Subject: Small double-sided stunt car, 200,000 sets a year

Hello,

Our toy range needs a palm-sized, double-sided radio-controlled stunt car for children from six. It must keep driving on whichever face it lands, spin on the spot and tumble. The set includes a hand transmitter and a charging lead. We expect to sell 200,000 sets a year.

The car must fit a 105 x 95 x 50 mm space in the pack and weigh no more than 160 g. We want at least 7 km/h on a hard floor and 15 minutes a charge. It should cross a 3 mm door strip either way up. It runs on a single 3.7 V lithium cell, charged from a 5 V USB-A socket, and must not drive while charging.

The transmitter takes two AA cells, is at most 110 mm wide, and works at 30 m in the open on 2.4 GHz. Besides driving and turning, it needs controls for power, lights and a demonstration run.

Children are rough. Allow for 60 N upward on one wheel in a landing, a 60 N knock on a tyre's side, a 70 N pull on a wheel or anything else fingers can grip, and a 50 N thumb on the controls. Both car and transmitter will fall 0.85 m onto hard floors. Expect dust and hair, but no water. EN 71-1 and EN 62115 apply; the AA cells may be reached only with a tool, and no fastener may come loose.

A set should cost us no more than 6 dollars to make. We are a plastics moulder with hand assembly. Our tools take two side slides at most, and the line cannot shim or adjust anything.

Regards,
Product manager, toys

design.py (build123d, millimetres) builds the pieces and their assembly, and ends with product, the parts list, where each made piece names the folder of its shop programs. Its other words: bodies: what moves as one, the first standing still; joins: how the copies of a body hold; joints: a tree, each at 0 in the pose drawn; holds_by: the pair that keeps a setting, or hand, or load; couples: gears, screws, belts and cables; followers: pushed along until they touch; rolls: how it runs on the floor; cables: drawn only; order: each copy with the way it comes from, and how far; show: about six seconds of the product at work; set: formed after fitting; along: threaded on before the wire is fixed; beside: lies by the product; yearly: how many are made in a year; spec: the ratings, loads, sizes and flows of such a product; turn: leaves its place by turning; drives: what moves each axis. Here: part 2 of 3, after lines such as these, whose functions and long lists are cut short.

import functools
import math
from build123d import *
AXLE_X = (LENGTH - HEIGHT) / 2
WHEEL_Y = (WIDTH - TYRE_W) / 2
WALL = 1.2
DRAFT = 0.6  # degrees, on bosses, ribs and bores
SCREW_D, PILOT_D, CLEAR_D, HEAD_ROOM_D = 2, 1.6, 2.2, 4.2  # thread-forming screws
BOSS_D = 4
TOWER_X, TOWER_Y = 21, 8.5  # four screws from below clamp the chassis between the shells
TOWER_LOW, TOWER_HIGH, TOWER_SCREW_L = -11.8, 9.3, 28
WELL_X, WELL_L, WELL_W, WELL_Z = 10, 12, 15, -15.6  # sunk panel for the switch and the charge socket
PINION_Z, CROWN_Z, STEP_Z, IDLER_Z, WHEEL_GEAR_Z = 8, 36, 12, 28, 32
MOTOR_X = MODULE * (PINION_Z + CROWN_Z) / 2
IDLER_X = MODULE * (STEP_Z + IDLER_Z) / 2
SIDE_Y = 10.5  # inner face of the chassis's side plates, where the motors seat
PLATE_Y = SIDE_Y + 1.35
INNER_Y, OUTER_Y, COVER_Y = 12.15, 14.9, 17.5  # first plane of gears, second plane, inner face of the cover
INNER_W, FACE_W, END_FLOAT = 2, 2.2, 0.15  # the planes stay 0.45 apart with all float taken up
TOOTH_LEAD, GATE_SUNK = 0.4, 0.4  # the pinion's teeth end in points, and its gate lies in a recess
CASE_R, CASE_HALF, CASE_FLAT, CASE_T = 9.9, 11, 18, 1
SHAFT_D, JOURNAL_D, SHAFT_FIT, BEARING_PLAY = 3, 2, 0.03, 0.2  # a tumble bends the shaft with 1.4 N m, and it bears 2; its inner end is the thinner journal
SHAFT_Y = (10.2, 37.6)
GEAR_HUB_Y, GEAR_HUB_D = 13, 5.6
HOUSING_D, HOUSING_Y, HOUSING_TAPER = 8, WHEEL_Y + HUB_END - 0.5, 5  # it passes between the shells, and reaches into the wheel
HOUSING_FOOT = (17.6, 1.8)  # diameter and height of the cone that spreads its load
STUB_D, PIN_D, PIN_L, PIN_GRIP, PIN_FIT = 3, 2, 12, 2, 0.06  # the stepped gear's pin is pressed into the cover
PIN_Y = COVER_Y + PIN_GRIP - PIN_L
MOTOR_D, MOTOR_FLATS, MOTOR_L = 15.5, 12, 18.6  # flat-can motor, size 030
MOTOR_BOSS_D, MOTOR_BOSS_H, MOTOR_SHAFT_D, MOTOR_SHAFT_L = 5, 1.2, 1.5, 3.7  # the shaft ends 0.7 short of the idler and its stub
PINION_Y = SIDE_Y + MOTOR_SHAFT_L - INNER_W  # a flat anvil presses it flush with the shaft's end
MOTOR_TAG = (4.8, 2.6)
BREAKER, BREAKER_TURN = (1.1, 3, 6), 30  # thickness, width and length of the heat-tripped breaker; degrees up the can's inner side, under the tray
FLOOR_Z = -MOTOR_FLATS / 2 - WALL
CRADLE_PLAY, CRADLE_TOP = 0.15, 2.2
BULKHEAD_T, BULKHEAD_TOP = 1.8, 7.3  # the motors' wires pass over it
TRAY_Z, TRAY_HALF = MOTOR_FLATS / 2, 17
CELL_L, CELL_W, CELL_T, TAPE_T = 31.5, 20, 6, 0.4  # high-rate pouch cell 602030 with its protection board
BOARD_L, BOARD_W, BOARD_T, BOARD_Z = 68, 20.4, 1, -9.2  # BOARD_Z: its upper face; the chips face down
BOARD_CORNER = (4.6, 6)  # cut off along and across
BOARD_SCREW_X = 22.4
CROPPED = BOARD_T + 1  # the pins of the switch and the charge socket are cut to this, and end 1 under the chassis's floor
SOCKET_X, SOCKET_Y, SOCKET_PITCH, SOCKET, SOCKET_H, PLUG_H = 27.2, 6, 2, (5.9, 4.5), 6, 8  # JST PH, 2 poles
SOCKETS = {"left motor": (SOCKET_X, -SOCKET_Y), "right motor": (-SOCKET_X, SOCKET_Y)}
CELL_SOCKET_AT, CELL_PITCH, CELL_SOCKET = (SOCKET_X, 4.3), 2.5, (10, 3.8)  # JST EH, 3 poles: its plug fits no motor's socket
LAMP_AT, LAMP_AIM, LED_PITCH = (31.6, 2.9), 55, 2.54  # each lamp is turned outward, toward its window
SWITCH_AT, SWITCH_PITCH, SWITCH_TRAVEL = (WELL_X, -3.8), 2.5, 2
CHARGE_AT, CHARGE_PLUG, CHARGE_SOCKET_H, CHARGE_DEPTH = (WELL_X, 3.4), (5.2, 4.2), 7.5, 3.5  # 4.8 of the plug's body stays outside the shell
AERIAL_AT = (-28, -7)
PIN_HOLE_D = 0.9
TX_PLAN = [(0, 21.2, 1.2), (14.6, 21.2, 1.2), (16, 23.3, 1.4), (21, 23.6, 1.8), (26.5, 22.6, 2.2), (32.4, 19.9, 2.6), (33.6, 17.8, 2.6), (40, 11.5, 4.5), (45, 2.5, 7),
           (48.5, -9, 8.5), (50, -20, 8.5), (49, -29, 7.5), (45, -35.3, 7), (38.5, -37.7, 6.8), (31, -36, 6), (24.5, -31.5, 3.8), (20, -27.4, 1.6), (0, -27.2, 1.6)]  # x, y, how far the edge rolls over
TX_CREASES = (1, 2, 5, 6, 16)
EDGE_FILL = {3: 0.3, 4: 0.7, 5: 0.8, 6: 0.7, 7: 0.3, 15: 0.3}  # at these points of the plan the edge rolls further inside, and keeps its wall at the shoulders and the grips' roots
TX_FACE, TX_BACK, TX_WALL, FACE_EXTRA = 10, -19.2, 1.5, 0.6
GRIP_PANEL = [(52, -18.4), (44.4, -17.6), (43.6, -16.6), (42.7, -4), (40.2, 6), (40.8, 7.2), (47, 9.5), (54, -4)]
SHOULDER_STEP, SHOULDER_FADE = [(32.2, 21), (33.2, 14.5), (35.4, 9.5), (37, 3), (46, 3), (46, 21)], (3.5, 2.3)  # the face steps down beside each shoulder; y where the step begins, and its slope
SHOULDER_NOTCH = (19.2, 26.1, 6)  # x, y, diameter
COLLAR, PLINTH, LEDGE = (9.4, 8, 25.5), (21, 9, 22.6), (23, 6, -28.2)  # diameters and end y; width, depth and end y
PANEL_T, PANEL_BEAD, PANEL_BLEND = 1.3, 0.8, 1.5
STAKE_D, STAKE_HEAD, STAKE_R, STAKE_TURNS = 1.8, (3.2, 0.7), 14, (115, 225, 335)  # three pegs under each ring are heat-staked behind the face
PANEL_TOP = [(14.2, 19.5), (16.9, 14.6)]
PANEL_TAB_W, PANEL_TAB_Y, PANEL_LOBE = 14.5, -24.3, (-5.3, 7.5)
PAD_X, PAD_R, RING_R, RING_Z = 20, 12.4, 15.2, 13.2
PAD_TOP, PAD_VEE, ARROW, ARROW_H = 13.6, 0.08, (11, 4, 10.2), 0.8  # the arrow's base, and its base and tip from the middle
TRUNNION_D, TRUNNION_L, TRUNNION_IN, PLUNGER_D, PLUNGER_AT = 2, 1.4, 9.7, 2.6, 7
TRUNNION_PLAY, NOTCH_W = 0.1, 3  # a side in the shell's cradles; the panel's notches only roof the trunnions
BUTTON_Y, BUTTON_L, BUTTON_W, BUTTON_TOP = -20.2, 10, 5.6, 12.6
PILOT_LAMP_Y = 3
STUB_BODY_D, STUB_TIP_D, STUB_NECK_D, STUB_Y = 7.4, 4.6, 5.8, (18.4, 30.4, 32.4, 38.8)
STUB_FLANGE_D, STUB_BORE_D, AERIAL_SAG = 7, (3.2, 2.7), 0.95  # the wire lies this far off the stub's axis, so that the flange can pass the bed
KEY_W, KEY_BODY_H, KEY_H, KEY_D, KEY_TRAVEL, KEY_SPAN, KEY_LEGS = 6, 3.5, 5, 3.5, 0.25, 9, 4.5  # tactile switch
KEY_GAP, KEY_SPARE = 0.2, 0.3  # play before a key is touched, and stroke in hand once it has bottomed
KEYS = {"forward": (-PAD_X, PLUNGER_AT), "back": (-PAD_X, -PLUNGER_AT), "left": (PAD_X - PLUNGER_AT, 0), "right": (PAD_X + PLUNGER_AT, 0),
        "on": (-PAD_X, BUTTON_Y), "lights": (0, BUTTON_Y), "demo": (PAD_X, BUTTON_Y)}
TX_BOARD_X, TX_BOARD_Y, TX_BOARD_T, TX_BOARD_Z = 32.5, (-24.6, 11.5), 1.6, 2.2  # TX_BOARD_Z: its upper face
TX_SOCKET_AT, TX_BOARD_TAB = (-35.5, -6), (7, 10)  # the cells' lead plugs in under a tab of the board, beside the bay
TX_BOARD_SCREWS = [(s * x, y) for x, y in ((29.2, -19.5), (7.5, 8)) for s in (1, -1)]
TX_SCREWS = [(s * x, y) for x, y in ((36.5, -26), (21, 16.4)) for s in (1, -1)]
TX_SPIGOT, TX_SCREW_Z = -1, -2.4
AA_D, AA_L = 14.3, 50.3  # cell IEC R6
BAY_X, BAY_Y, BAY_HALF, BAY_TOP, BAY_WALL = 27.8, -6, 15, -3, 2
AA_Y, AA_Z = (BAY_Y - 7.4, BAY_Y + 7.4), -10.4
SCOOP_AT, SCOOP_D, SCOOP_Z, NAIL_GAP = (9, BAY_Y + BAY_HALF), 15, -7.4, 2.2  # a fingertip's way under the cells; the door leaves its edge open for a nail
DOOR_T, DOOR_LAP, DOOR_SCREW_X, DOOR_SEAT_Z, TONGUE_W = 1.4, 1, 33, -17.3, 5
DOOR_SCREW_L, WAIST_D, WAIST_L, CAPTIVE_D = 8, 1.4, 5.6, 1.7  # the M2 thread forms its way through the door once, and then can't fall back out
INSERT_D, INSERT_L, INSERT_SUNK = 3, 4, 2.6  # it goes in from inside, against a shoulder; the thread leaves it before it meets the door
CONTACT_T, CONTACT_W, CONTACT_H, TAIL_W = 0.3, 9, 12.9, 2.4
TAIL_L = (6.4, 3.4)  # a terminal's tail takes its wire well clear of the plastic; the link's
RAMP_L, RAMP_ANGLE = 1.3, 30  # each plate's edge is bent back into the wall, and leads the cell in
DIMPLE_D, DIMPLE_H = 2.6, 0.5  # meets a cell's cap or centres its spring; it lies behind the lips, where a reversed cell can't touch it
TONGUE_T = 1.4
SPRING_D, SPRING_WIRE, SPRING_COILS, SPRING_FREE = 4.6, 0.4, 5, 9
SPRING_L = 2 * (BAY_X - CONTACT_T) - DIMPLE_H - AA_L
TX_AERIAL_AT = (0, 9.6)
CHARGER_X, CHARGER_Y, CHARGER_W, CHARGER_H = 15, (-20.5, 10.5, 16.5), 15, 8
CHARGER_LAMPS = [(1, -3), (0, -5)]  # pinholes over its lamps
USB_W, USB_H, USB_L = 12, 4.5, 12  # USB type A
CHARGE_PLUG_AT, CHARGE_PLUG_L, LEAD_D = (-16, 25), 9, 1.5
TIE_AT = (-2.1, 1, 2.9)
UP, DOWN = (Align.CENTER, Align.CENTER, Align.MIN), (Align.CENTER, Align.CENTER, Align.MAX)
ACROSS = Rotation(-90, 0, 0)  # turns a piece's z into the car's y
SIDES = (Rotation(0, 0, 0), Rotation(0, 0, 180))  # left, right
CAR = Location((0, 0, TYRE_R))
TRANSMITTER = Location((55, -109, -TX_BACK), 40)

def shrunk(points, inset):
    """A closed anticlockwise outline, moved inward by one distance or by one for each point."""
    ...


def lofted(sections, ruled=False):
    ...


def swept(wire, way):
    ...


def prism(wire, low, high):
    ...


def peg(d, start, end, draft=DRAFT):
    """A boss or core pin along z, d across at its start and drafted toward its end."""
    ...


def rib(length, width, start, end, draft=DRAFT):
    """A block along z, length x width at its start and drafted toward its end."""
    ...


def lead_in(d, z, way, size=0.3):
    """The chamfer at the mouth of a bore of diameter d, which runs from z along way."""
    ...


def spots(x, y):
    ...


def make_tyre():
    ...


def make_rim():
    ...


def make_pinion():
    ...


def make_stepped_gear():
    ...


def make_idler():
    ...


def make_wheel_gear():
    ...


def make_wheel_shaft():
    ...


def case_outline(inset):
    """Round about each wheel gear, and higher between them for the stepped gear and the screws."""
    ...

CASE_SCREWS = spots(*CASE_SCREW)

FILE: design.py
@functools.cache
def make_gear_cover():
    """The tray that one side's whole train is laid in. Its inner face lies at z = 0; its skirt laps over the chassis's side plate."""
    skirt, end, bore = SIDE_Y + 0.2 - COVER_Y, HOUSING_Y - COVER_Y, SHAFT_D + BEARING_PLAY
    foot_d, foot_h = HOUSING_FOOT
    with BuildPart() as cover:
        extrude(case_outline(0).moved(Location((0, 0, skirt))), amount=CASE_T - skirt, dir=(0, 0, 1), taper=DRAFT)
        chamfer(cover.faces().sort_by(Axis.Z)[-1].edges(), 0.6)
        extrude(case_outline(CASE_T - 0.05).moved(Location((0, 0, skirt))), amount=-skirt, dir=(0, 0, 1), taper=DRAFT, mode=Mode.SUBTRACT)
        with Locations((AXLE_X, 0), (-AXLE_X, 0)):  # axle housings: the shaft runs in their outer ends
            add(Solid.make_cone(foot_d / 2, HOUSING_D / 2, foot_h, Plane.XY.offset(CASE_T)))
            add(peg(HOUSING_D, CASE_T + foot_h, end, HOUSING_TAPER))
            add([peg(bore + 0.18, 0, end - 3, 0.55), lead_in(bore + 0.1, 0, 1, 0.2)], mode=Mode.SUBTRACT)
            Cylinder(bore / 2, 2 * end, mode=Mode.SUBTRACT)
        with Locations((AXLE_X - bore / 2 - 0.6, 0, end - GATE_SUNK)):  # the gate lies on this step, clear of the wheel
            Box(HOUSING_D / 2, HOUSING_D, 1, align=(Align.MAX, Align.CENTER, Align.MIN), mode=Mode.SUBTRACT)
        with Locations((IDLER_X, 0), (-IDLER_X, 0)):
            add([peg(STUB_D, 0, OUTER_Y + 0.3 - COVER_Y, 0.5), peg(STUB_D - 0.05, OUTER_Y + 0.3 - COVER_Y, OUTER_Y - COVER_Y, 45)])
        add(rib(2 * AXLE_X - HOUSING_D + 2, BOSS_D + 0.6, CASE_T, CASE_T + foot_h - 0.1, 5))  # a spine ties the housings together and feeds them
        Cylinder((PIN_D - PIN_FIT) / 2, PIN_GRIP, align=UP, mode=Mode.SUBTRACT)
        add(lead_in(PIN_D - PIN_FIT, 0, 1, 0.25), mode=Mode.SUBTRACT)
        with Locations(*CASE_SCREWS):
            Cylinder(CLEAR_D / 2, 4 * CASE_T, mode=Mode.SUBTRACT)
    return cover.part


# ================================================================ chassis
CRADLE_X = MOTOR_X + MOTOR_D / 2 + CRADLE_PLAY
TRAY_SEAT_Z = 2.4  # the tray's screw well stands on the middle boss here
PIN_SEAT_Y, PIN_SEAT_L = (SIDE_Y + PIN_Y - 1) / 2, SIDE_Y - PIN_Y + 1.8  # the middle and the length of the block that holds a gear pin


def beyond_plate(grow=0):
    """All that lies outside the inner face of the left side plate, which is drafted from the floor."""
    middle, lean = FLOOR_Z + WALL / 2, 0.0095
    with BuildPart() as room:
        with BuildSketch(Plane.YZ):
            Polygon((SIDE_Y + 40 * lean, middle - 40), (60, middle - 40), (60, middle + 40), (SIDE_Y + 40 * lean, middle + 40), (SIDE_Y, middle), align=None)
        extrude(amount=60, both=True)
    return room.part


def side_plate():
    """The left wall of the chassis, with z along the axles."""
    with BuildPart() as plate:
        extrude(case_outline(CASE_T + 0.1).moved(Location((0, 0, SIDE_Y))), amount=PLATE_Y - SIDE_Y, dir=(0, 0, 1))
        with Locations((AXLE_X, 0), (-AXLE_X, 0)):  # the shafts' inner bearings, greased: 0.3 N at 0.1 m/s
            add(peg(BOSS_D + 0.6, PLATE_Y, GEAR_HUB_Y - END_FLOAT))
            Cylinder((JOURNAL_D + BEARING_PLAY) / 2, 40, mode=Mode.SUBTRACT)
            add(lead_in(JOURNAL_D + BEARING_PLAY, GEAR_HUB_Y - END_FLOAT, -1), mode=Mode.SUBTRACT)
        for x, y in CASE_SCREWS:  # two gussets tie each post to the bulkhead
            toward = Vector(math.copysign(AXLE_X, x) - x, -y)
            for reach in (toward * 0.68, Vector(toward.X * 0.68, toward.Y * 0.03)):
                with Locations(Location(Vector(x, y) + reach / 2, math.degrees(math.atan2(reach.Y, reach.X)))):
                    add(rib(reach.length, 2, PLATE_Y, OUTER_Y - 0.4))
            with Locations((x - math.copysign(0.4, x), y + math.copysign(0.9, y))):  # and a wall backs it, outside the gears
                add(rib(5.4, 2, PLATE_Y, COVER_Y))
        with Locations(*CASE_SCREWS):  # the cover is screwed to these posts
            add(peg(BOSS_D + 0.1, PLATE_Y, COVER_Y))
            add([peg(PILOT_D + 0.05, COVER_Y, PLATE_Y - 0.1, 0.5), lead_in(PILOT_D, COVER_Y, -1)], mode=Mode.SUBTRACT)
        with Locations((IDLER_X + 2.3, 5), (-IDLER_X - 2.3, 5)):  # these keep the idlers on their stubs
            add(peg(2.2, PLATE_Y, OUTER_Y - END_FLOAT))
        with BuildSketch():  # the motor's boss drops into this slot
            with Locations((MOTOR_X, -10)):
                SlotCenterToCenter(20, MOTOR_BOSS_D + 0.1, rotation=90)
        extrude(amount=PLATE_Y, mode=Mode.SUBTRACT)
    return plate.part


@functools.cache
def make_chassis():
    floor, middle, inner = FLOOR_Z + WALL, FLOOR_Z + WALL / 2, MOTOR_X - MOTOR_D / 2 - CRADLE_PLAY
    with BuildPart() as half:
        add(side_plate().moved(ACROSS))
        add(beyond_plate(), mode=Mode.INTERSECT)
        with Locations((0, PIN_SEAT_Y)):  # seats the gear pin
            add(rib(BOSS_D + 0.2, PIN_SEAT_L, middle, CRADLE_TOP))
        with Locations((inner - WALL / 2, 0)):  # the cradle's inner cheek
            add(rib(WALL, 9.2, floor - 0.1, CRADLE_TOP))
        with Locations((CRADLE_X + BULKHEAD_T / 2, 0)):  # its outer cheek runs from side to side through the towers, and carries the wheels' moment across
            add(rib(BULKHEAD_T, 2 * SIDE_Y + WALL, floor - 0.1, BULKHEAD_TOP))
        with Locations((MOTOR_X, SIDE_Y - MOTOR_L - CRADLE_PLAY - WALL / 2)):  # bears on the motor's end cap
            add(rib(10, WALL, floor - 0.1, -MOTOR_BOSS_D / 2 - 0.1))
        with Locations((CRADLE_X + 2.5, TOWER_Y + 0.1), (-CRADLE_X - 2.5, TOWER_Y + 0.1)):  # each tower is boxed in to the bulkhead and the side plate
            add(rib(4.9, 5, floor - 0.1, TOWER_HIGH - 0.5))
        with Locations((BOARD_SCREW_X, 0)):
            add([peg(BOSS_D, middle, BOARD_Z), peg(BOSS_D, middle, BOARD_Z + 6.5)])
            with Locations((-1.5, 0)):  # joins it to the cheek
                add(rib(2.4, BOSS_D - 0.4, middle, BOARD_Z + 6.4))
            add([peg(PILOT_D + 0.05, BOARD_Z, BOARD_Z + 5.6, 0.5), lead_in(PILOT_D, BOARD_Z, 1)], mode=Mode.SUBTRACT)
        with Locations((TOWER_X, TOWER_Y), (-TOWER_X, TOWER_Y)):
            add([peg(BOSS_D + 0.2, middle, TOWER_LOW), peg(BOSS_D + 0.8, middle, TOWER_HIGH, 0.55)])
            with Locations((0, 1.4)):
                add(rib(2.8, 1.8, middle, BOARD_Z))
    with BuildPart() as chassis:
        with BuildSketch(Plane.XY.offset(FLOOR_Z)):  # the floor is closed: it parts the motors' cans from the board's pins
            Rectangle(2 * TOWER_X, 2 * SIDE_Y + WALL)
            with Locations(*spots(CRADLE_X + 2.5, TOWER_Y + 0.1)):
                Rectangle(5, 5)
            with Locations((BOARD_SCREW_X, 0), (-BOARD_SCREW_X, 0)):
                Circle(BOSS_D / 2 - 0.3, mode=Mode.SUBTRACT)
        extrude(amount=WALL)
        with Locations(*SIDES):
            add(half.part)
        with Locations(*spots(CRADLE_X - 0.6, TOWER_Y)):  # a flat on each tower clears the motor
            add(rib(1.1, 3.2, floor, TOWER_HIGH + 0.1, -0.5), mode=Mode.SUBTRACT)
        add([peg(BOSS_D + 0.4, middle, TRAY_SEAT_Z), peg(BOSS_D + 0.4, middle, BOARD_Z)])
        with Locations((WELL_X, 0)):  # backs the board behind the switch and the charge socket
            add(rib(9, 1, middle, BOARD_Z))
        add([peg(PILOT_D + 0.05, TRAY_SEAT_Z, FLOOR_Z, 0.5), lead_in(PILOT_D, TRAY_SEAT_Z, -1)], mode=Mode.SUBTRACT)
        with Locations(*spots(TOWER_X, TOWER_Y)):
            add([peg(CLEAR_D + 0.25, TOWER_HIGH, middle, 0.5), peg(CLEAR_D + 0.1, TOWER_LOW, middle, 0.5)], mode=Mode.SUBTRACT)
        for side in SIDES:
            with Locations(side * ACROSS):
                add([peg(PIN_D + 0.16, PLATE_Y, PIN_Y - 0.4, 0.5), lead_in(PIN_D + 0.16, PLATE_Y, -1)], mode=Mode.SUBTRACT)  # the cover's pin finds this bore before any tooth meets
            with Locations(side * Location((0, PIN_SEAT_Y + 0.4))):  # the seat is cored from below
                add(rib(BOSS_D + 0.2 - 2 * WALL, PIN_SEAT_L - 1.6, FLOOR_Z, -CRADLE_TOP), mode=Mode.SUBTRACT)
    return chassis.part


@functools.cache
def make_cell_tray():
    """Holds both motors down in their cradles, closes their slots and carries the cell."""
    top, middle = TRAY_Z + WALL, TRAY_Z + WALL / 2
    with BuildPart() as tray:
        with BuildSketch(Plane.XY.offset(TRAY_Z)):
            RectangleRounded(2 * TRAY_HALF, 2 * SIDE_Y - 0.1, 1)
        extrude(amount=WALL)
        for side in SIDES:
            with Locations(side):
                with Locations((MOTOR_X, SIDE_Y + WALL / 2)):
                    add([rib(MOTOR_BOSS_D - 0.1, WALL - 0.1, middle, MOTOR_BOSS_D / 2 + 0.05), rib(MOTOR_BOSS_D - 0.1, WALL - 0.1, middle, CASE_HALF - CASE_T - 0.2)])
                with Locations((MOTOR_X, SIDE_Y - 0.1, middle)):
                    Box(MOTOR_BOSS_D - 0.3, 0.8, WALL)
                with Locations((TRAY_HALF - 0.5, -4)):  # stops for the cell
                    add(rib(1, 7, top, top + 2.5))
        add(peg(HEAD_ROOM_D + 1.9, middle, TRAY_SEAT_Z))
        add(peg(HEAD_ROOM_D, top, TRAY_SEAT_Z + WALL), mode=Mode.SUBTRACT)
        Cylinder(CLEAR_D / 2, 20, mode=Mode.SUBTRACT)
    return tray.part


def from_below(x, y):
    """The receiver lies face down: where a place in the car falls on that board."""
    return x, -y


def row(seat, count, pitch):
    """Where the pins of a part lie in plan, along its own x."""
    return [tuple((seat * Location(((k - (count - 1) / 2) * pitch, 0))).position)[:2] for k in range(count)]


LAMP_FEET = [side * Location((LAMP_AT[0], s * LAMP_AT[1]), s * LAMP_AIM) for side in SIDES for s in (1, -1)]
MOTOR_SOCKETS = [Location(place, math.copysign(90, place[0])) for place in SOCKETS.values()]
RECEIVER_PINS = {
    "cell": row(Location(CELL_SOCKET_AT, 90), 3, CELL_PITCH), "switch": row(Location(SWITCH_AT), 3, SWITCH_PITCH), "charge": row(Location(CHARGE_AT), 2, SOCKET_PITCH), "aerial": [AERIAL_AT],
    **{name: row(seat, 2, SOCKET_PITCH) for name, seat in zip(SOCKETS, MOTOR_SOCKETS)},
    **{f"lamp {k + 1}": row(foot * Rotation(0, 0, 90), 2, LED_PITCH) for k, foot in enumerate(LAMP_FEET)},
}


@functools.cache
def receiver_outline():
    (x, y), (along, across) = (BOARD_L / 2, BOARD_W / 2), BOARD_CORNER
    with BuildSketch() as shape:
        half = [(x - along, -y), (x, across - y), (x, y - across), (x - along, y)]
        Polygon(*half, *[(-u, -v) for u, v in half], align=None)
        with Locations(*spots(TOWER_X, TOWER_Y + 2)):
            SlotCenterToCenter(4, BOSS_D + 0.4, rotation=90, mode=Mode.SUBTRACT)
    return shape.sketch


@functools.cache
def make_receiver_board():
    with BuildPart() as board:
        with BuildSketch():
            add(receiver_outline())
            with Locations((BOARD_SCREW_X, 0), (-BOARD_SCREW_X, 0)):
                Circle(CLEAR_D / 2, mode=Mode.SUBTRACT)
            with Locations(*[from_below(*pin) for pins in RECEIVER_PINS.values() for pin in pins]):
                Circle(PIN_HOLE_D / 2, mode=Mode.SUBTRACT)
        extrude(amount=BOARD_T)
    return board.part


# ================================================================ transmitter
def tx_ring(roll, inset, z, inside):
    """Once round the case at the height z, with the share roll of the edge's rounding taken off."""
    half = [(x, y, max(r - inset, 0.4) + inside * EDGE_FILL.get(k, 0)) for k, (x, y, r) in enumerate(TX_PLAN)]
    rows = [(-x, y, r) for x, y, r in half] + half[-2:0:-1]
    points = [Vector(x, y, z) for x, y in shrunk([row[:2] for row in rows], [inset + roll * row[2] for row in rows])]
    corners, edges = sorted([*TX_CREASES, *[len(rows) - k for k in TX_CREASES]]), []
    for a, b in zip(corners, [*corners[1:], corners[0] + len(rows)]):
        steps = [math.dist(p[:2], q[:2]) for p, q in zip((rows * 2)[a:b], (rows * 2)[a + 1:b + 1])]
        edges.append(Edge.make_spline((points * 2)[a:b + 1], parameters=[sum(steps[:k]) for k in range(b - a + 1)]))
    return Wire(edges)


@functools.cache
def tx_skin(depth, inset, inside=False):
    """One half of the case, from a little beyond the parting out to its flat face at z = depth."""
    way, start, last, rings = math.copysign(1, depth), -0.3 - inset / 4, math.radians(80), []
    for k in range(7):
        turn = last * k / 6
        z = start + (abs(depth) - inset - start) * math.sin(turn) / math.sin(last)
        rings.append(tx_ring((1 - math.cos(turn)) / (1 - math.cos(last)), inset + 0.016 * z, way * z, inside))
    return lofted(rings)


def along_y(d, start, end, draft=DRAFT):
    return peg(d, start, end, draft).moved(ACROSS)


def tx_half(depth):
    """What both halves of the case share: the wall, the grip panels, and the collar for the aerial."""
    way, top = math.copysign(1, depth), TX_PLAN[0][1]
    with BuildPart() as half:
        add(tx_skin(depth, 0))
        with BuildPart(mode=Mode.SUBTRACT):
            add([prism(Wire.make_polygon([(s * x, y) for x, y in GRIP_PANEL]), -25, 25) for s in (1, -1)])
            add(tx_skin(depth, 0.3), mode=Mode.SUBTRACT)
            with Locations((0, 0, -way * 10.1)):
                Box(120, 80, 20, mode=Mode.SUBTRACT)
            with Locations((0, 0, way * (abs(depth) + 9.2))):
                Box(120, 80, 20, mode=Mode.SUBTRACT)
        x, y, d = SHOULDER_NOTCH
        with Locations((x, y), (-x, y)):
            add(peg(d, -way, depth, -DRAFT), mode=Mode.SUBTRACT)
        for (width, deep, end), foot in ((PLINTH, top - 1), (LEDGE, TX_PLAN[-1][1] + 1)):
            tip = width / 2 - 0.8 * abs(end - foot)
            with BuildSketch(Plane.XY.offset(-way * 0.2)):
                Polygon(*[(-width / 2, foot), (width / 2, foot), (tip, end), (-tip, end)][::1 if end > foot else -1], align=None)
            extrude(amount=deep / 2 + 0.2, dir=(0, 0, way), taper=3)
        add(along_y(COLLAR[0], top - 1, COLLAR[2], math.degrees(math.atan((COLLAR[0] - COLLAR[1]) / 2 / (COLLAR[2] - top + 1)))))
        add(tx_skin(depth, TX_WALL, inside=True), mode=Mode.SUBTRACT)
        add(along_y(STUB_NECK_D + 0.2, STUB_Y[0], COLLAR[2] + 1, 0.05), mode=Mode.SUBTRACT)
        split(bisect_by=Plane.XY, keep=Keep.TOP if way > 0 else Keep.BOTTOM)
    return half.part


@functools.cache
def panel_outline(grow):
    (top_x, top_y), (foot_x, foot_y) = PANEL_TOP
    with BuildSketch() as shape:
        Polygon((top_x + 0.6 * grow, top_y + grow), (-top_x - 0.6 * grow, top_y + grow), (-foot_x - grow, foot_y + 0.2 * grow), (-foot_x, PANEL_LOBE[0] - 2), (foot_x, PANEL_LOBE[0] - 2),
                (foot_x + grow, foot_y + 0.2 * grow), align=None)
        with Locations((0, PANEL_LOBE[0])):
            Circle(PANEL_LOBE[1] + grow)
        with Locations((PAD_X, 0), (-PAD_X, 0)):
            Circle(RING_R + grow)
            with Locations((0, PANEL_TAB_Y / 2)):
                RectangleRounded(PANEL_TAB_W + 2 * grow, 2 * grow - PANEL_TAB_Y, 1.8 + grow)
        fillet(shape.vertices().filter_by_position(Axis.Y, PANEL_TAB_Y + 5, PANEL_LOBE[0]), PANEL_BLEND - grow)
        fillet(shape.vertices().group_by(Axis.Y)[-1], PANEL_BLEND / 2 + grow)
    return shape.sketch


def button_outline(grow):
    with BuildSketch() as shape:
        RectangleRounded(BUTTON_L + 2 * grow, BUTTON_W + 2 * grow, max(1.2 + grow, 0.4))
    return shape.sketch


BUTTONS = [KEYS[name] for name in ("on", "lights", "demo")]
PLUNGERS = [KEYS[name] for name in ("forward", "back", "left", "right")]
TX_CEILING = TX_FACE - TX_WALL
BUTTON_FLANGE_Z = TX_CEILING - KEY_GAP
PIVOT_Z = TX_FACE + TRUNNION_D / 2
PADS = [Location((-PAD_X, 0)), Location((PAD_X, 0), 90)]  # x runs along each pad's pivot
STAKES = [(s * (PAD_X + STAKE_R * math.cos(math.radians(turn))), STAKE_R * math.sin(math.radians(turn))) for turn in STAKE_TURNS for s in (1, -1)]


def pad_cradle():
    """It locates a trunnion along and across, on the shell's face."""
    half, inner, outer = TRUNNION_D / 2 + TRUNNION_PLAY, TRUNNION_IN - 2 * TRUNNION_PLAY, PAD_R - 0.5
    with BuildPart() as cradle:
        with Locations(((inner - WALL + outer) / 2, 0)):
            add(rib(outer - inner + WALL, 2 * (half + WALL), TX_FACE - 0.2, PIVOT_Z))
        with Locations((inner + 3, 0)):
            add([rib(6, 2 * half, TX_FACE - 0.2, PIVOT_Z, -DRAFT), rib(6, 2 * half, PIVOT_Z - 0.35, PIVOT_Z + 0.1, -45)], mode=Mode.SUBTRACT)
    return cradle.part


@functools.cache
def make_front_shell():
    with BuildPart() as shell:
        add(tx_half(TX_FACE))
        with BuildPart(mode=Mode.SUBTRACT):  # the step beside each shoulder
            add([prism(Wire.make_polygon([(s * x, y) for x, y in SHOULDER_STEP]), TX_CEILING, TX_FACE + 1) for s in (1, -1)])
            split(bisect_by=Plane((0, SHOULDER_FADE[0], TX_FACE)).rotated((-SHOULDER_FADE[1], 0, 0)))
        with BuildSketch(Plane.XY.offset(TX_FACE - 0.6)):  # a bead locates the face panel
            add(panel_outline(PANEL_BEAD + 0.15))
            add(panel_outline(0.15), mode=Mode.SUBTRACT)
        extrude(amount=1.2)
        with BuildSketch(Plane.XY.offset(TX_CEILING)):  # the face is thicker under the pads
            with Locations((0, 2)):
                RectangleRounded(2 * (PAD_X + RING_R), 2 * RING_R + 4, 10)
        extrude(amount=-FACE_EXTRA)
        with Locations(*[pad * side for pad in PADS for side in SIDES]):
            add(pad_cradle())
        with Locations(*STAKES):
            Cylinder(STAKE_D / 2 + 0.1, 2 * TX_FACE, mode=Mode.SUBTRACT)
            add(lead_in(STAKE_D + 0.1, TX_FACE, -1, 0.25), mode=Mode.SUBTRACT)
        for places, end in ((TX_SCREWS, TX_SPIGOT), (TX_BOARD_SCREWS, TX_BOARD_Z)):  # screw bosses
            with Locations(*places):
                add(peg(BOSS_D + 0.2, TX_CEILING + 0.4, end))
                add([peg(PILOT_D + 0.05, end, TX_CEILING, 0.5), lead_in(PILOT_D, end, 1)], mode=Mode.SUBTRACT)
        with BuildSketch(Plane.XY.offset(TX_CEILING - FACE_EXTRA)):
            with Locations(*PLUNGERS):
                Circle(PLUNGER_D / 2 + 0.6)
            with Locations((0, PILOT_LAMP_Y)):
                Circle(2.1)
            with Locations(*BUTTONS):
                add(button_outline(0.25))
        extrude(amount=TX_WALL + FACE_EXTRA, mode=Mode.SUBTRACT)
    return shell.part


def bay(grow, top, mouth=TX_BACK):
    """The room for the two cells, drafted toward its mouth in the back."""
    with BuildPart() as room:
        with Locations((0, BAY_Y)):
            add(rib(2 * (BAY_X + grow), 2 * (BAY_HALF + grow), top, mouth, -DRAFT if grow <= 0 else -0.55))
    return room.part


def door_outline(grow):
    with BuildSketch() as shape:
        with Locations((0, BAY_Y)):
            RectangleRounded(2 * (BAY_X + DOOR_LAP + grow), 2 * (BAY_HALF + DOOR_LAP + grow), 1 + grow)
            with Locations((DOOR_SCREW_X - 3, 0)):
                SlotCenterToCenter(6, HEAD_ROOM_D + 2.2 + 2 * grow)
        with Locations(SCOOP_AT):  # a lobe covers the scoop, but for the nail's gap
            Circle(SCOOP_D / 2 + DOOR_LAP + grow)
            with Locations((0, SCOOP_D - NAIL_GAP + grow)):
                Rectangle(2 * SCOOP_D, SCOOP_D, mode=Mode.SUBTRACT)
    return shape.sketch


CONTACTS = [(-1, AA_Y[0], CONTACT_W), (-1, AA_Y[1], CONTACT_W), (1, BAY_Y, CONTACT_W + AA_Y[1] - AA_Y[0])]  # end of the bay, y, width
INSERT_END = DOOR_SEAT_Z + WALL + INSERT_SUNK + INSERT_L


@functools.cache
def make_rear_shell():
    """Its outline is the front shell's."""
    floor, seat, tower_d = TX_BACK + TX_WALL, DOOR_SEAT_Z + WALL, HEAD_ROOM_D + 2.2
    with BuildPart() as shell:
        add(tx_half(TX_BACK))
        with BuildPart():
            with Locations(*TX_SCREWS):
                add(peg(tower_d, 0, TX_BACK - 1, -DRAFT))
            add(tx_skin(TX_BACK, 0.6), mode=Mode.INTERSECT)
        add(bay(BAY_WALL - 0.1, BAY_TOP + WALL, floor - 0.4))
        with Locations((DOOR_SCREW_X, BAY_Y)):
            add([peg(tower_d + 2.6, floor - 0.4, seat + WALL), peg(2 * INSERT_D + 0.2, seat, INSERT_END)])
            with Locations((-INSERT_D, 0)):  # ties the insert's boss to the bay
                add(rib(2, INSERT_D + 1, seat, INSERT_END))
            add([peg(CLEAR_D + 0.1, seat, INSERT_END), lead_in(CLEAR_D + 0.1, seat, 1), lead_in(INSERT_D, INSERT_END, -1, 0.2), peg(tower_d + 0.3, TX_BACK, seat)], mode=Mode.SUBTRACT)
            with Locations((0, 0, INSERT_END)):
                Cylinder(INSERT_D / 2, INSERT_L, align=DOWN, mode=Mode.SUBTRACT)
        with Locations(SCOOP_AT):
            add(peg(SCOOP_D + 2 * TX_WALL, floor - 0.4, SCOOP_Z + WALL))
            add(peg(SCOOP_D, TX_BACK, SCOOP_Z), mode=Mode.SUBTRACT)
        add(bay(0, BAY_TOP, TX_BACK - 1), mode=Mode.SUBTRACT)
        with BuildSketch(Plane.XZ.offset(-BAY_Y)):  # the bay's mouth flares at both ends, behind the plates' ramps
            mouth, throat = (BAY_X + DOOR_LAP + 0.1, TX_BACK + DOOR_T - 0.1), (BAY_X - 0.1, BAY_TOP - CONTACT_H + 0.5)
            Polygon(mouth, throat, *[(-x, z) for x, z in (throat, mouth)], align=None)
        extrude(amount=CONTACTS[2][2] / 2 + 0.3, both=True, mode=Mode.SUBTRACT)
        for end, y, width in CONTACTS:  # each contact plate slides down behind two lips
            with BuildPart():
                with Locations(*[(end * (BAY_X - 0.3), y + s * (width / 2 + 0.2)) for s in (1, -1)]):
                    add(rib(2, 2, BAY_TOP + 0.1, BAY_TOP - 9))
                with Locations((end * (BAY_X - CONTACT_T / 2 + 0.3), y, BAY_TOP)):
                    Box(CONTACT_T + 0.9, width + 0.2, 20, mode=Mode.SUBTRACT)
        with Locations(*[(end * (BAY_X - 0.6), y, BAY_TOP) for end, y, _ in CONTACTS]):  # the plates' tails pass through
            Box(1.2, TAIL_W + 0.6, 4, mode=Mode.SUBTRACT)
        extrude(door_outline(0.15).moved(Location((0, 0, TX_BACK))), amount=DOOR_T, dir=(0, 0, 1), mode=Mode.SUBTRACT)
        with Locations((-BAY_X - DOOR_LAP - 0.15, BAY_Y)):  # the door's tongue hooks under the back here
            with Locations((2, 0)):
                add(rib(4, TONGUE_W + 0.4, TX_BACK, floor + TONGUE_T + 0.55, 0.01), mode=Mode.SUBTRACT)
            with Locations((-1.5, 0)):
                add(rib(3.1, TONGUE_W + 0.4, floor, 0, -DRAFT), mode=Mode.SUBTRACT)
        with Locations(*TX_SCREWS):
            add([peg(HEAD_ROOM_D, TX_SCREW_Z, TX_BACK - 1, -DRAFT), peg(BOSS_D + 0.15, TX_SPIGOT, 0.1, -8)], mode=Mode.SUBTRACT)
            Cylinder(CLEAR_D / 2, 10, mode=Mode.SUBTRACT)
    return shell.part


@functools.cache
def make_cell_door():
    """Its screw stays in it, and stands 4 proud as a handle once it is undone."""
    inner, floor, edge = TX_BACK + DOOR_T, TX_BACK + TX_WALL, -BAY_X - DOOR_LAP
    with BuildPart() as door:
        extrude(door_outline(0).moved(Location((0, 0, TX_BACK))), amount=DOOR_T, dir=(0, 0, 1))
        with BuildSketch(Plane.XZ.offset(-BAY_Y)):  # tongue
            Polygon((edge + 3, inner), (edge, inner), (edge, floor + 0.05), (edge - 1.8, floor + 0.05), (edge - 2.1, floor + 0.4), (edge - 2.1, floor + 0.05 + TONGUE_T),
                    (edge + 2.6, floor + 0.05 + TONGUE_T), align=None)
        extrude(amount=TONGUE_W / 2, both=True)
        with Locations((DOOR_SCREW_X, BAY_Y)):
            add(peg(HEAD_ROOM_D + 2, inner, DOOR_SEAT_Z + WALL))
            add(peg(HEAD_ROOM_D, TX_BACK, DOOR_SEAT_Z), mode=Mode.SUBTRACT)
            Cylinder(CAPTIVE_D / 2, 50, mode=Mode.SUBTRACT)
            add(lead_in(CAPTIVE_D, DOOR_SEAT_Z, 1, 0.2), mode=Mode.SUBTRACT)
    return door.part


def stake(staked):
    """A peg of the face panel, as moulded or with its head."""
    behind, (d, high) = TX_CEILING - FACE_EXTRA, STAKE_HEAD
    head = peg(d, behind, behind - high, 40)
    if staked:
        return peg(STAKE_D, TX_FACE, behind).fuse(head)
    return peg(STAKE_D, TX_FACE, behind - head.volume / (math.pi * STAKE_D ** 2 / 4))


def face_panel(staked):
    under, top = TX_FACE, TX_FACE + PANEL_T
    with BuildPart() as panel:
        extrude(panel_outline(0).moved(Location((0, 0, under))), amount=top - under, dir=(0, 0, 1))
        with BuildSketch(Plane.XZ) as bead:
            with BuildLine():
                ThreePointArc((RING_R - 0.05, top), (RING_R - 0.7, RING_Z - 0.5), (PAD_R + 0.8, RING_Z))
                Polyline((PAD_R + 0.8, RING_Z), (PAD_R + 0.3, RING_Z - 0.2), (PAD_R + 0.3, top), (RING_R - 0.05, top))
            make_face()
        ring = revolve(axis=Axis.Z, mode=Mode.PRIVATE)
        for pad in PADS:
            with Locations(pad):
                add(ring)
                Cylinder(PAD_R + 0.3, 2 * top, mode=Mode.SUBTRACT)
                with Locations((0, 0, TX_FACE)):  # notches for the pad's trunnions
                    Box(2 * (PAD_R + TRUNNION_L + 0.3), NOTCH_W, 2 * (TRUNNION_D + TRUNNION_PLAY), mode=Mode.SUBTRACT)
        with Locations((0, PILOT_LAMP_Y)):
            add([peg(3.4, under, top, -DRAFT), lead_in(3.4, top, -1, 0.7)], mode=Mode.SUBTRACT)
        with BuildSketch():
            with Locations(BUTTONS[0], BUTTONS[2]):
                add(button_outline(0.25))
        extrude(amount=top, mode=Mode.SUBTRACT)
        with Locations(*STAKES):
            add(stake(staked))
    return panel.part


@functools.cache
def make_face_panel():
    return face_panel(True)


KEY_TOP = TX_BOARD_Z + KEY_H
PAD_SKIRT_Z = TX_FACE + PAD_R * (KEY_GAP + KEY_TRAVEL + KEY_SPARE) / PLUNGER_AT

@functools.cache
def make_rocker_pad():
    """It rocks about x until a key bottoms; its skirt still clears the shell then."""
    skirt, toe, (base, near, tip) = PAD_SKIRT_Z, KEY_TOP + KEY_GAP, ARROW

    def under_vee(drop):
        points = [(-15, TX_FACE - 1), (15, TX_FACE - 1), (15, PAD_TOP + 15 * PAD_VEE - drop), (0, PAD_TOP - drop), (-15, PAD_TOP + 15 * PAD_VEE - drop)]
        return swept(Wire.make_polygon([(-15, y, z) for y, z in points]), (30, 0, 0))

    with BuildPart() as pad:
        add([peg(2 * PAD_R, skirt, PAD_TOP - 0.4, 1), peg(2 * PAD_R - 0.1, PAD_TOP - 0.4, PAD_TOP + 2, 20)])
        add(under_vee(0), mode=Mode.INTERSECT)
        with BuildPart():
            with BuildSketch(Plane.XY.offset(PAD_TOP - 0.3)) as arrows:
                for s in (1, -1):
                    Polygon(*[(base / 2 + 0.9, s * near), (0, s * (tip + 0.3)), (-base / 2 - 0.9, s * near)][::s], align=None)
                fillet(arrows.vertices(), 0.6)
            extrude(amount=3)
            add(under_vee(-ARROW_H), mode=Mode.INTERSECT)
        with BuildPart(mode=Mode.SUBTRACT):
            add(peg(2 * (PAD_R - WALL), skirt, PAD_TOP + 2, 1))
            add(under_vee(WALL + 0.5), mode=Mode.INTERSECT)
        with Locations((0, PLUNGER_AT), (0, -PLUNGER_AT)):
            add([peg(PLUNGER_D, PAD_TOP - 0.6, toe + 0.5, 1), peg(PLUNGER_D - 0.2, toe + 0.5, toe, 55)])
        for s in (1, -1):
            with Locations((s * (PAD_R + TRUNNION_L + TRUNNION_IN) / 2, 0, PIVOT_Z)):
                Cylinder(TRUNNION_D / 2, PAD_R + TRUNNION_L - TRUNNION_IN, rotation=(0, 90, 0))
            with Locations((s * (PAD_R - 1.4), 0, PIVOT_Z)):
                Box(2.6, TRUNNION_D, PAD_TOP - 0.6 - PIVOT_Z, align=UP)
    return pad.part


@functools.cache
def make_button():
    """It rests on its key. Its flange keeps it under the shell, and its legs limit its tipping, but let the key bottom first."""
    flange, leg = BUTTON_FLANGE_Z - WALL, BUTTON_L / 2 + 0.8
    with BuildPart() as button:
        extrude(button_outline(0).moved(Location((0, 0, BUTTON_FLANGE_Z))), amount=BUTTON_TOP - BUTTON_FLANGE_Z, dir=(0, 0, 1), taper=DRAFT)
        fillet(button.faces().sort_by(Axis.Z)[-1].edges(), 0.5)
        with BuildSketch(Plane.XY.offset(flange)):
            RectangleRounded(2 * leg + 1.4, BUTTON_W + 1.6, 1)
        extrude(amount=WALL)
        extrude(button_outline(0.05 - WALL).moved(Location((0, 0, flange))), amount=BUTTON_TOP - WALL - flange, dir=(0, 0, 1), taper=DRAFT, mode=Mode.SUBTRACT)
        add(rib(1.3, BUTTON_W - 1, BUTTON_TOP - 1, KEY_TOP))  # bears on the switch
        with Locations((leg, 0), (-leg, 0)):
            add(rib(1.35, 2.4, flange, TX_BOARD_Z + KEY_TRAVEL + KEY_SPARE + KEY_GAP))
    return button.part


@functools.cache
def make_aerial_stub():
    """Along z; its neck lies in the collar of the two shells."""
    foot, shoulder, waist, tip = STUB_Y
    body, top, neck, collar = STUB_BODY_D / 2, STUB_TIP_D / 2, STUB_NECK_D / 2, COLLAR[2] + 0.1
    flange, (mouth, floor) = STUB_FLANGE_D / 2, STUB_BORE_D
    with BuildPart() as stub:
        with BuildSketch(Plane.XZ):
            Polygon((mouth / 2, foot), (flange, foot), (flange, foot + 1), (neck, foot + 1), (neck, collar), (body, collar), (body - 0.1, shoulder), (top + 0.1, waist), (top, tip - 0.8), (top - 0.8, tip),
                    (0, tip), (0, tip - 1.4), (floor / 2, tip - 1.4), align=None)
            with Locations((body - 0.3, collar + 1.3), (body - 0.35, collar + 3.5), *[(top - 0.3, waist + 1.1 + 1.7 * k) for k in range(3)]):
                Circle(0.55)
        revolve(axis=Axis.Z)
    return stub.part


TAIL_RISE = WALL - CONTACT_T  # where the bend begins, above the bay's ceiling
TAIL_FLAT = [TAIL_RISE + math.pi / 2 * 1.5 * CONTACT_T + length for length in TAIL_L]
WIRE_HOLE_D, WIRE_HOLE_IN = 1, 1.1  # from the tail's end


def contact_outline(link, tail_top, foot=CONTACT_H):
    """In the flat: x across the cells, y up from the bay's ceiling."""
    half, tail, tip, toe = CONTACTS[2 * link][2] / 2, TAIL_W / 2, 0.6 * (tail_top > WALL), 0.5 * (foot > CONTACT_H)
    return [(-half, -foot, toe), (half, -foot, toe), (half, 0, 0.8), (tail, 0, 0.2), (tail, tail_top, tip), (-tail, tail_top, tip), (-tail, 0, 0.2), (-half, 0, 0.8)]


def dimples(link):
    return [(y - BAY_Y, AA_Z - BAY_TOP) for y in AA_Y] if link else [(0, AA_Z - BAY_TOP)]


def contact_plate(link, folded=True):
    """Its tail is folded over the bay's wall after fitting, and holds it in."""
    corners = contact_outline(link, TAIL_RISE if folded else TAIL_FLAT[link])
    with BuildPart() as plate:
        with BuildSketch() as flat:
            Polygon(*[(x, y) for x, y, _ in corners], align=None)
            for x, y, r in corners:
                if r:
                    fillet(flat.vertices().sort_by_distance((x, y))[0], r)
            if not link and not folded:
                with Locations((0, TAIL_FLAT[link] - WIRE_HOLE_IN)):
                    Circle(WIRE_HOLE_D / 2, mode=Mode.SUBTRACT)
        extrude(amount=CONTACT_T)
        with Locations(*dimples(link)):
            add(peg(DIMPLE_D + 2 * DIMPLE_H, CONTACT_T, CONTACT_T + DIMPLE_H, 45))
            add(peg(DIMPLE_D + 2 * DIMPLE_H, 0, DIMPLE_H, 45), mode=Mode.SUBTRACT)
        bend = Axis((0, -CONTACT_H, -CONTACT_T), (1, 0, 0))
        revolve(plate.faces().sort_by(Axis.Y)[0], bend, RAMP_ANGLE)
        with BuildSketch(mode=Mode.PRIVATE) as ramp:
            with Locations((0, -CONTACT_H)):
                Rectangle(CONTACTS[2 * link][2], RAMP_L, align=(Align.CENTER, Align.MAX))
            fillet(ramp.vertices().group_by(Axis.Y)[0], 0.5)
        extrude(ramp.sketch.rotate(bend, RAMP_ANGLE), amount=CONTACT_T)
        if folded:
            revolve(plate.faces().sort_by(Axis.Y)[-1], Axis((0, TAIL_RISE, -CONTACT_T), (-1, 0, 0)), 90)
            with BuildSketch(Plane((0, WALL, -CONTACT_T), x_dir=(1, 0, 0), z_dir=(0, 1, 0))) as tail:
                Rectangle(TAIL_W, TAIL_L[link], align=(Align.CENTER, Align.MIN))
                fillet(tail.vertices().group_by(Axis.Y)[-1], 0.6)
                if not link:
                    with Locations((0, TAIL_L[link] - WIRE_HOLE_IN)):
                        Circle(WIRE_HOLE_D / 2, mode=Mode.SUBTRACT)
            extrude(amount=CONTACT_T)
    return plate.part


def make_terminal_plate():
    return contact_plate(False)


def make_link_plate():
    return contact_plate(True)


def make_contact_spring():
    with BuildPart() as spring:
        with BuildSketch():
            Circle(SPRING_D / 2)
            Circle(SPRING_D / 2 - SPRING_WIRE, mode=Mode.SUBTRACT)
        extrude(amount=SPRING_L)
    return spring.part


TX_POLES = row(Location(TX_SOCKET_AT, 90), 2, SOCKET_PITCH)
TX_PINS = [*TX_POLES, TX_AERIAL_AT, *[(s * LED_PITCH / 2, PILOT_LAMP_Y) for s in (1, -1)]]


@functools.cache
def make_transmitter_board():
    with BuildPart() as board:
        with BuildSketch():
            with Locations((0, sum(TX_BOARD_Y) / 2)):
                Rectangle(2 * TX_BOARD_X, TX_BOARD_Y[1] - TX_BOARD_Y[0])
            with Locations(TX_SOCKET_AT):
                Rectangle(*TX_BOARD_TAB)
            fillet(vertices(), 2)
            with Locations(*TX_BOARD_SCREWS):
                Circle(CLEAR_D / 2, mode=Mode.SUBTRACT)
            with Locations(*TX_PINS):
                Circle(PIN_HOLE_D / 2, mode=Mode.SUBTRACT)
        extrude(amount=TX_BOARD_T)
    return board.part


# ================================================================ bought parts
def turned(*profile):
    with BuildPart() as body:
        with BuildSketch(Plane.XZ):
            Polygon(*profile, align=None)
        revolve(axis=Axis.Z)
    return body.part


def bent_wire(d, r, *points):
    with BuildPart() as wire:
        with BuildLine() as path:
            FilletPolyline(*points, radius=r)
        with BuildSketch(Plane(points[0], z_dir=Vector(points[1]) - Vector(points[0]))):
            Circle(d / 2)
        sweep(path=path.line)
    return wire.part


@functools.cache
def make_screw(length):
    """Pan head, cross recess, thread-forming."""
    r = SCREW_D / 2
    with BuildPart() as screw:
        add(turned((0, -length), (0.2, -length), (r, 1.6 - length), (r, 0), (1.9, 0), (1.9, 0.95), (1.3, 1.65), (0, 1.65)))
        with Locations((0, 0, 1.65)):
            for turn in (0, 90):
                Box(2, 0.45, 1.8, rotation=(0, 0, turn), mode=Mode.SUBTRACT)
    return screw.part


def make_door_screw():
    """Captive: a waist lies between its head and its thread."""
    r, waist = SCREW_D / 2, WAIST_D / 2
    with BuildPart() as screw:
        add(make_screw(DOOR_SCREW_L))
        Cylinder(SCREW_D, DOOR_SCREW_L, align=DOWN, mode=Mode.SUBTRACT)
        add(turned((0, -DOOR_SCREW_L), (r - 0.25, -DOOR_SCREW_L), (r, 0.25 - DOOR_SCREW_L), (r, -WAIST_L), (waist, -WAIST_L), (waist, 0), (0, 0)))
    return screw.part


def make_door_insert():
    return turned((SCREW_D / 2, -INSERT_L), (INSERT_D / 2, -INSERT_L), (INSERT_D / 2, 0), (SCREW_D / 2, 0))


def make_gear_pin():
    r = PIN_D / 2
    return turned((0, 0), (r - 0.2, 0), (r, 0.2), (r, PIN_L - 0.2), (r - 0.2, PIN_L), (0, PIN_L))


MOTOR_TAGS = [(s * MOTOR_TAG[0], -MOTOR_TAG[1], -MOTOR_L - 0.8) for s in (1, -1)]


def make_motor():
    """Can and end cap, bored along z for the shaft; the front face lies at z = 0."""
    with BuildPart() as motor:
        with BuildSketch():
            Circle(MOTOR_D / 2)
            Rectangle(MOTOR_D, MOTOR_FLATS, mode=Mode.INTERSECT)
        extrude(amount=-MOTOR_L)
        chamfer(motor.faces().sort_by(Axis.Z)[-1].edges(), 0.4)
        Cylinder(MOTOR_BOSS_D / 2, MOTOR_BOSS_H - 0.1, align=UP)
        with Locations((0, 0, -MOTOR_L)):
            Cylinder(MOTOR_BOSS_D / 2 - 0.3, 1, align=DOWN)
        with Locations(*MOTOR_TAGS):
            Box(1.2, 0.3, 1.6)
        thick, wide, long = BREAKER
        with Locations(Rotation(0, 0, 180 + BREAKER_TURN) * Location((MOTOR_D / 2 - 0.25, 0, -MOTOR_L - 0.4))):  # the breaker, bedded in glue
            Box(thick + 0.25, wide, long, align=(Align.MIN, Align.CENTER, Align.MIN))
        with Locations((-MOTOR_TAG[0] - 1.2, -MOTOR_TAG[1] - 0.15, -MOTOR_L - 0.6)):  # its strip to the inner tag
            Box(3.2, 0.4, 0.8)
        with Locations((0, 0, MOTOR_BOSS_H)):
            Cylinder(MOTOR_SHAFT_D / 2 + 0.03, MOTOR_L, align=DOWN, mode=Mode.SUBTRACT)
    return motor.part


def make_motor_rotor():
    """Its shaft alone, drawn without the knurl that holds the pinion."""
    r = MOTOR_SHAFT_D / 2
    return turned((0, MOTOR_BOSS_H + 0.1 - MOTOR_L), (r, MOTOR_BOSS_H + 0.1 - MOTOR_L), (r, MOTOR_SHAFT_L - 0.15), (r - 0.15, MOTOR_SHAFT_L), (0, MOTOR_SHAFT_L))


def make_cell():
    with BuildPart() as cell:
        Box(CELL_L, CELL_W, CELL_T, align=UP)
        fillet(cell.edges().filter_by(Axis.X), 1.5)
        with Locations((CELL_L / 2 - 1.5, 0, CELL_T)):  # the protection board lies under tape at this end
            Box(3, CELL_W, 2, mode=Mode.SUBTRACT)
    return cell.part


def make_cell_tape():
    with BuildPart() as tape:
        Box(CELL_L - 4, CELL_W - 4, TAPE_T, align=UP)
    return tape.part


def make_power_switch():
    with BuildPart() as body:
        Box(8.1, 3.3, 3.5, align=UP)
        with Locations((0, 0, 0.8)):
            Box(8.5, 3.7, 2.7, align=UP)  # steel frame
        with Locations((0, 0, 3.5)):
            Box(2.2 + SWITCH_TRAVEL, 1.7, 2, mode=Mode.SUBTRACT)
        with GridLocations(SWITCH_PITCH, 1, 3, 1):
            Box(0.6, 0.4, CROPPED, align=DOWN)
    return body.part


def make_power_switch_lever():
    with BuildPart() as lever:
        with Locations((-SWITCH_TRAVEL / 2, 0, 2.55)):
            Box(2, 1.5, 4.95, align=UP)
    return lever.part


def keyed_socket(length, width, wall=0.5, high=SOCKET_H, depth=4.8, poles=2, pitch=SOCKET_PITCH, pins=3):
    with BuildPart() as socket:
        Box(length, width, high, align=UP)
        with Locations((0, 0, high)):
            Box(length - 2 * wall, width - 2 * wall, depth, align=DOWN, mode=Mode.SUBTRACT)
            with Locations((0, width / 2)):
                Box(1.4, 2, depth - 1, align=DOWN, mode=Mode.SUBTRACT)  # keyway
        with GridLocations(pitch, 1, poles, 1):
            Box(0.5, 0.5, pins, align=DOWN)
    return socket.part


def keyed_plug(length, width):
    """As it sits in a socket of that size."""
    with BuildPart() as plug:
        with Locations((0, 0, SOCKET_H)):
            Box(length - 1.1, width - 1.1, 4.8, align=DOWN)
            Box(length - 0.1, width - 0.1, PLUG_H - SOCKET_H, align=UP)
            with Locations((0, width / 2 - 0.35)):
                Box(1.2, 0.6, 3.4, align=DOWN)  # key
    return plug.part


def make_board_socket():
    """JST B2B-PH-K."""
    return keyed_socket(*SOCKET)


def make_lead_plug():
    """JST PHR-2."""
    return keyed_plug(*SOCKET)


def make_cell_socket():
    """JST B3B-EH-A."""
    return keyed_socket(*CELL_SOCKET, poles=3, pitch=CELL_PITCH)


def make_cell_plug():
    """JST EHR-3."""
    return keyed_plug(*CELL_SOCKET)


def make_charge_socket():
    return keyed_socket(CHARGE_PLUG[0] + 1.5, CHARGE_PLUG[1] + 1.5, 0.7, CHARGE_SOCKET_H, CHARGE_DEPTH, pins=CROPPED)


def led_lens():
    with BuildPart() as lens:
        with BuildSketch(Plane.XZ):
            with BuildLine():
                Polyline((1.5, 3.7), (1.5, 1), (1.9, 1), (1.9, 0), (0, 0), (0, 5.2))
                RadiusArc((0, 5.2), (1.5, 3.7), 1.5)
            make_face()
        revolve(axis=Axis.Z)
    return lens.part


def make_lamp():
    """A 3 mm LED on bent leads, looking along +x at axle height, from the board's upper face."""
    with BuildPart() as lamp:
        with Locations(Location((2, 0, -BOARD_Z), (0, 90, 0))):
            add(led_lens())
        for y in (LED_PITCH / 2, -LED_PITCH / 2):
            add(bent_wire(0.5, 0.8, (0, y, -1.8), (0, y, -BOARD_Z), (2.2, y, -BOARD_Z)))
    return lamp.part


def make_pilot_lamp():
    """A 3 mm LED, standing off the board's upper face."""
    with BuildPart() as lamp:
        with Locations((0, 0, 3.6)):
            add(led_lens())
            with GridLocations(LED_PITCH, 1, 2, 1):
                Cylinder(0.25, 6, align=DOWN)
    return lamp.part


def make_car_aerial():
    """A quarter wave of solid wire."""
    return bent_wire(0.7, 3, (0, 0, -1.8), (0, 0, 20), (0, 9, 20))


def make_transmitter_aerial():
    """A quarter wave of solid wire, which reaches into the stub."""
    return bent_wire(0.7, 0.9, (0, 0, -2.2), (0, 0, 1.4), (0, 3.4, 1.4), (0, 6.8, -TX_BOARD_Z - AERIAL_SAG), (0, 26, -TX_BOARD_Z - AERIAL_SAG))


def make_key_switch():
    side, toe = KEY_W / 2, KEY_SPAN / 2
    with BuildPart() as body:
        Box(KEY_W, KEY_W, KEY_BODY_H - 0.4, align=UP)
        Box(KEY_W - 0.3, KEY_W - 0.3, KEY_BODY_H, align=UP)  # steel cover
        with Locations((0, 0, KEY_BODY_H)):
            Cylinder(KEY_D / 2 + 0.1, 2 * (0.8 + KEY_TRAVEL), mode=Mode.SUBTRACT)
        for y in (-KEY_LEGS / 2, KEY_LEGS / 2):
            with BuildSketch(Plane.XZ.offset(y)):
                Polygon((side - 0.3, 1), (side + 0.4, 1), (side + 0.4, 0), (toe, 0), (toe, 0.3), (side + 0.7, 0.3), (side + 0.7, 1.3), (side - 0.3, 1.3), align=None)
                mirror(about=Plane.YZ)
            extrude(amount=0.35, both=True)
    return body.part


def make_key_plunger():
    return turned((0, KEY_BODY_H - 0.8), (KEY_D / 2, KEY_BODY_H - 0.8), (KEY_D / 2, KEY_H - 0.15), (KEY_D / 2 - 0.15, KEY_H), (0, KEY_H))


def make_aa_cell():
    r, top = AA_D / 2, AA_L - 1.2
    return turned((0, 0), (r - 0.4, 0), (r, 0.5), (r, top - 0.5), (r - 0.4, top), (2.55, top), (2.55, AA_L), (0, AA_L))


def make_charger():
    """The lead's housing, which holds the charge circuit, and its ribbed cable grip; y along it."""
    front, back, end = CHARGER_Y
    with BuildPart() as housing:
        with BuildSketch() as plan:
            half = [(CHARGER_W / 2, front), (CHARGER_W / 2, back - 6), (CHARGER_W / 2 - 2, back)]
            Polygon(*half, *[(-x, y) for x, y in half[::-1]], align=None)
        extrude(amount=CHARGER_H / 2, both=True)
        chamfer([edge for face in housing.faces().filter_by(Plane.XY) for edge in face.edges()], 1.1)
        with BuildSketch():  # the seam between its halves
            Rectangle(40, 60)
            add(offset(plan.sketch, -0.25, mode=Mode.PRIVATE), mode=Mode.SUBTRACT)
        extrude(amount=0.15, both=True, mode=Mode.SUBTRACT)
        add(along_y(4.6, back, end, 8))
        for k in range(3):
            add(along_y(7 - 0.9 * k, back + 2 * k + 0.3, back + 2 * k + 1.7, 10))
        with Locations(*[(x, y, CHARGER_H / 2) for x, y in CHARGER_LAMPS]):
            Cylinder(0.4, 1.6, mode=Mode.SUBTRACT)
        with Locations((0, front)):
            Box(USB_W, 6, USB_H, mode=Mode.SUBTRACT)
            with Locations((0, 2.5)):
                Box(USB_W + 1.2, 1, 2, mode=Mode.SUBTRACT)
    return housing.part


def make_usb_plug():
    front = CHARGER_Y[0]
    with BuildPart() as plug:
        with BuildSketch(Plane.XZ.offset(-front - 3)):
            RectangleRounded(USB_W, USB_H, 0.4)
        extrude(amount=USB_L + 3)
        with Locations((0, front + 2.5)):  # lugs, held between the housing's halves
            Box(USB_W + 1.2, 1, 2)
        with Locations((0, front - USB_L, 0.95)):
            Box(USB_W - 0.6, 17.5, 1.95, mode=Mode.SUBTRACT)
        with Locations(*[(x, front - USB_L + 6.2, USB_H / 2) for x in (3, -3)]):
            Box(2.5, 2, 1, mode=Mode.SUBTRACT)
    return plug.part


def make_charge_plug():
    """Two poles and a key; y along it, from the cable."""
    with BuildPart() as plug:
        with BuildSketch(Plane.XZ):
            RectangleRounded(*CHARGE_PLUG, 1.2)
        extrude(amount=-CHARGE_PLUG_L)
        chamfer([edge for face in plug.faces().filter_by(Plane.XZ) for edge in face.edges()], 0.6)
        with Locations((0, CHARGE_PLUG_L - 3, CHARGE_PLUG[1] / 2)):
            Box(1.2, 3.6, 1)
        add(along_y(3.4, 0, -3, 8))
        with GridLocations(SOCKET_PITCH, 1, 2, 1):
            add(along_y(0.9, CHARGE_PLUG_L, CHARGE_PLUG_L - 4), mode=Mode.SUBTRACT)
    return plug.part


def make_twist_tie():
    r = TIE_AT[2]
    with BuildPart() as tie:
        with Locations((0, 0.55), (0, -0.55)):
            Torus(r + 0.1, 0.5, rotation=(90, 0, 0))
        with Locations(Location((r, 0, 0), (0, 0, -25))):
            with Locations(*[(1.2 * k + 0.3, 0.15 * (-1) ** k) for k in range(4)]):
                Sphere(0.95)
    return tie.part


# ================================================================ where everything sits
FLIPPED = Rotation(0, 180, 0)
SHELLS = (CAR, CAR * FLIPPED)
DRIVES = [CAR * side * ACROSS for side in SIDES]  # left, right; z runs outward along the axles
CORNERS = [(drive, end) for drive in DRIVES for end in (1, -1)]  # left front, left rear, right rear, right front
WHEEL_TURNS = (13, 30, 11, 85)
RECEIVER = CAR * Location((0, 0, BOARD_Z), (180, 0, 0))
UNDER_RECEIVER = [RECEIVER * Location((*from_below(*place), BOARD_T)) for place in (SWITCH_AT, CHARGE_AT)]
OVER_RECEIVER = CAR * Location((0, 0, BOARD_Z))
SOCKET_SEATS = [*[OVER_RECEIVER * seat for seat in MOTOR_SOCKETS], TRANSMITTER * Location((*TX_SOCKET_AT, TX_BOARD_Z - TX_BOARD_T), 90) * Rotation(180, 0, 0)]
CELL_SEAT = OVER_RECEIVER * Location(CELL_SOCKET_AT, 90)
CELL_Z = TRAY_Z + WALL + TAPE_T
KEY_SEATS = [TRANSMITTER * Location((x, y, TX_BOARD_Z)) for x, y in KEYS.values()]
ENDWISE = [Location((end * (BAY_X - CONTACT_T), y, AA_Z), (0, -90 * end, 0)) for end, y in zip((1, -1), AA_Y)]  # z runs from each cell's spring to its cap
CONTACT_SEATS = [TRANSMITTER * Plane((end * BAY_X, y, BAY_TOP), x_dir=(0, -end, 0), z_dir=(-end, 0, 0)).location for end, y, _ in CONTACTS]
UPWARD = Rotation(180, 0, 0)  # a screw that goes in from below


def at(frame, *point):
    return [round(v, 3) for v in (frame * Location(point)).position]


def way(frame, *direction):
    return [round(v, 5) for v in (frame * Location(direction)).position - frame.position]


if __name__ == "__main__":
    assembly = Compound(children=[
        CAR * make_chassis(),  # Chassis-1
        *[drive * Pos(MOTOR_X, 0, SIDE_Y) * make_motor() for drive in DRIVES],  # Motor
        *[drive * Pos(MOTOR_X, 0, SIDE_Y) * make_motor_rotor() for drive in DRIVES],  # Motor rotor
        *[drive * Pos(MOTOR_X, 0, PINION_Y) * Rot(0, 0, 180 / PINION_Z) * make_pinion() for drive in DRIVES],  # Pinion
        *[drive * Pos(0, 0, PIN_Y) * make_gear_pin() for drive in DRIVES],  # Gear pin
        *[drive * Pos(0, 0, INNER_Y) * make_stepped_gear() for drive in DRIVES],  # Stepped gear
        *[drive * Pos(end * IDLER_X, 0, OUTER_Y) * Rot(0, 0, 180 / IDLER_Z) * make_idler() for drive, end in CORNERS],  # Idler
        *[drive * Pos(end * AXLE_X, 0, OUTER_Y) * make_wheel_gear() for drive, end in CORNERS],  # Wheel gear
        *[drive * Pos(end * AXLE_X, 0, SHAFT_Y[0]) * make_wheel_shaft() for drive, end in CORNERS],  # Wheel shaft
        *[drive * Pos(0, 0, COVER_Y) * make_gear_cover() for drive in DRIVES],  # Gear cover
        *[drive * Pos(x, y, COVER_Y + CASE_T) * make_screw(6) for drive in DRIVES for x, y in CASE_SCREWS],  # Cover screw
        *[drive * Pos(end * AXLE_X, 0, WHEEL_Y) * Rot(0, 0, turn) * make_rim() for (drive, end), turn in zip(CORNERS, WHEEL_TURNS)],  # Rim
        *[drive * Pos(end * AXLE_X, 0, WHEEL_Y) * Rot(0, 0, turn) * make_tyre() for (drive, end), turn in zip(CORNERS, WHEEL_TURNS)],  # Tyre
        CAR * make_cell_tray(),  # Cell tray-1
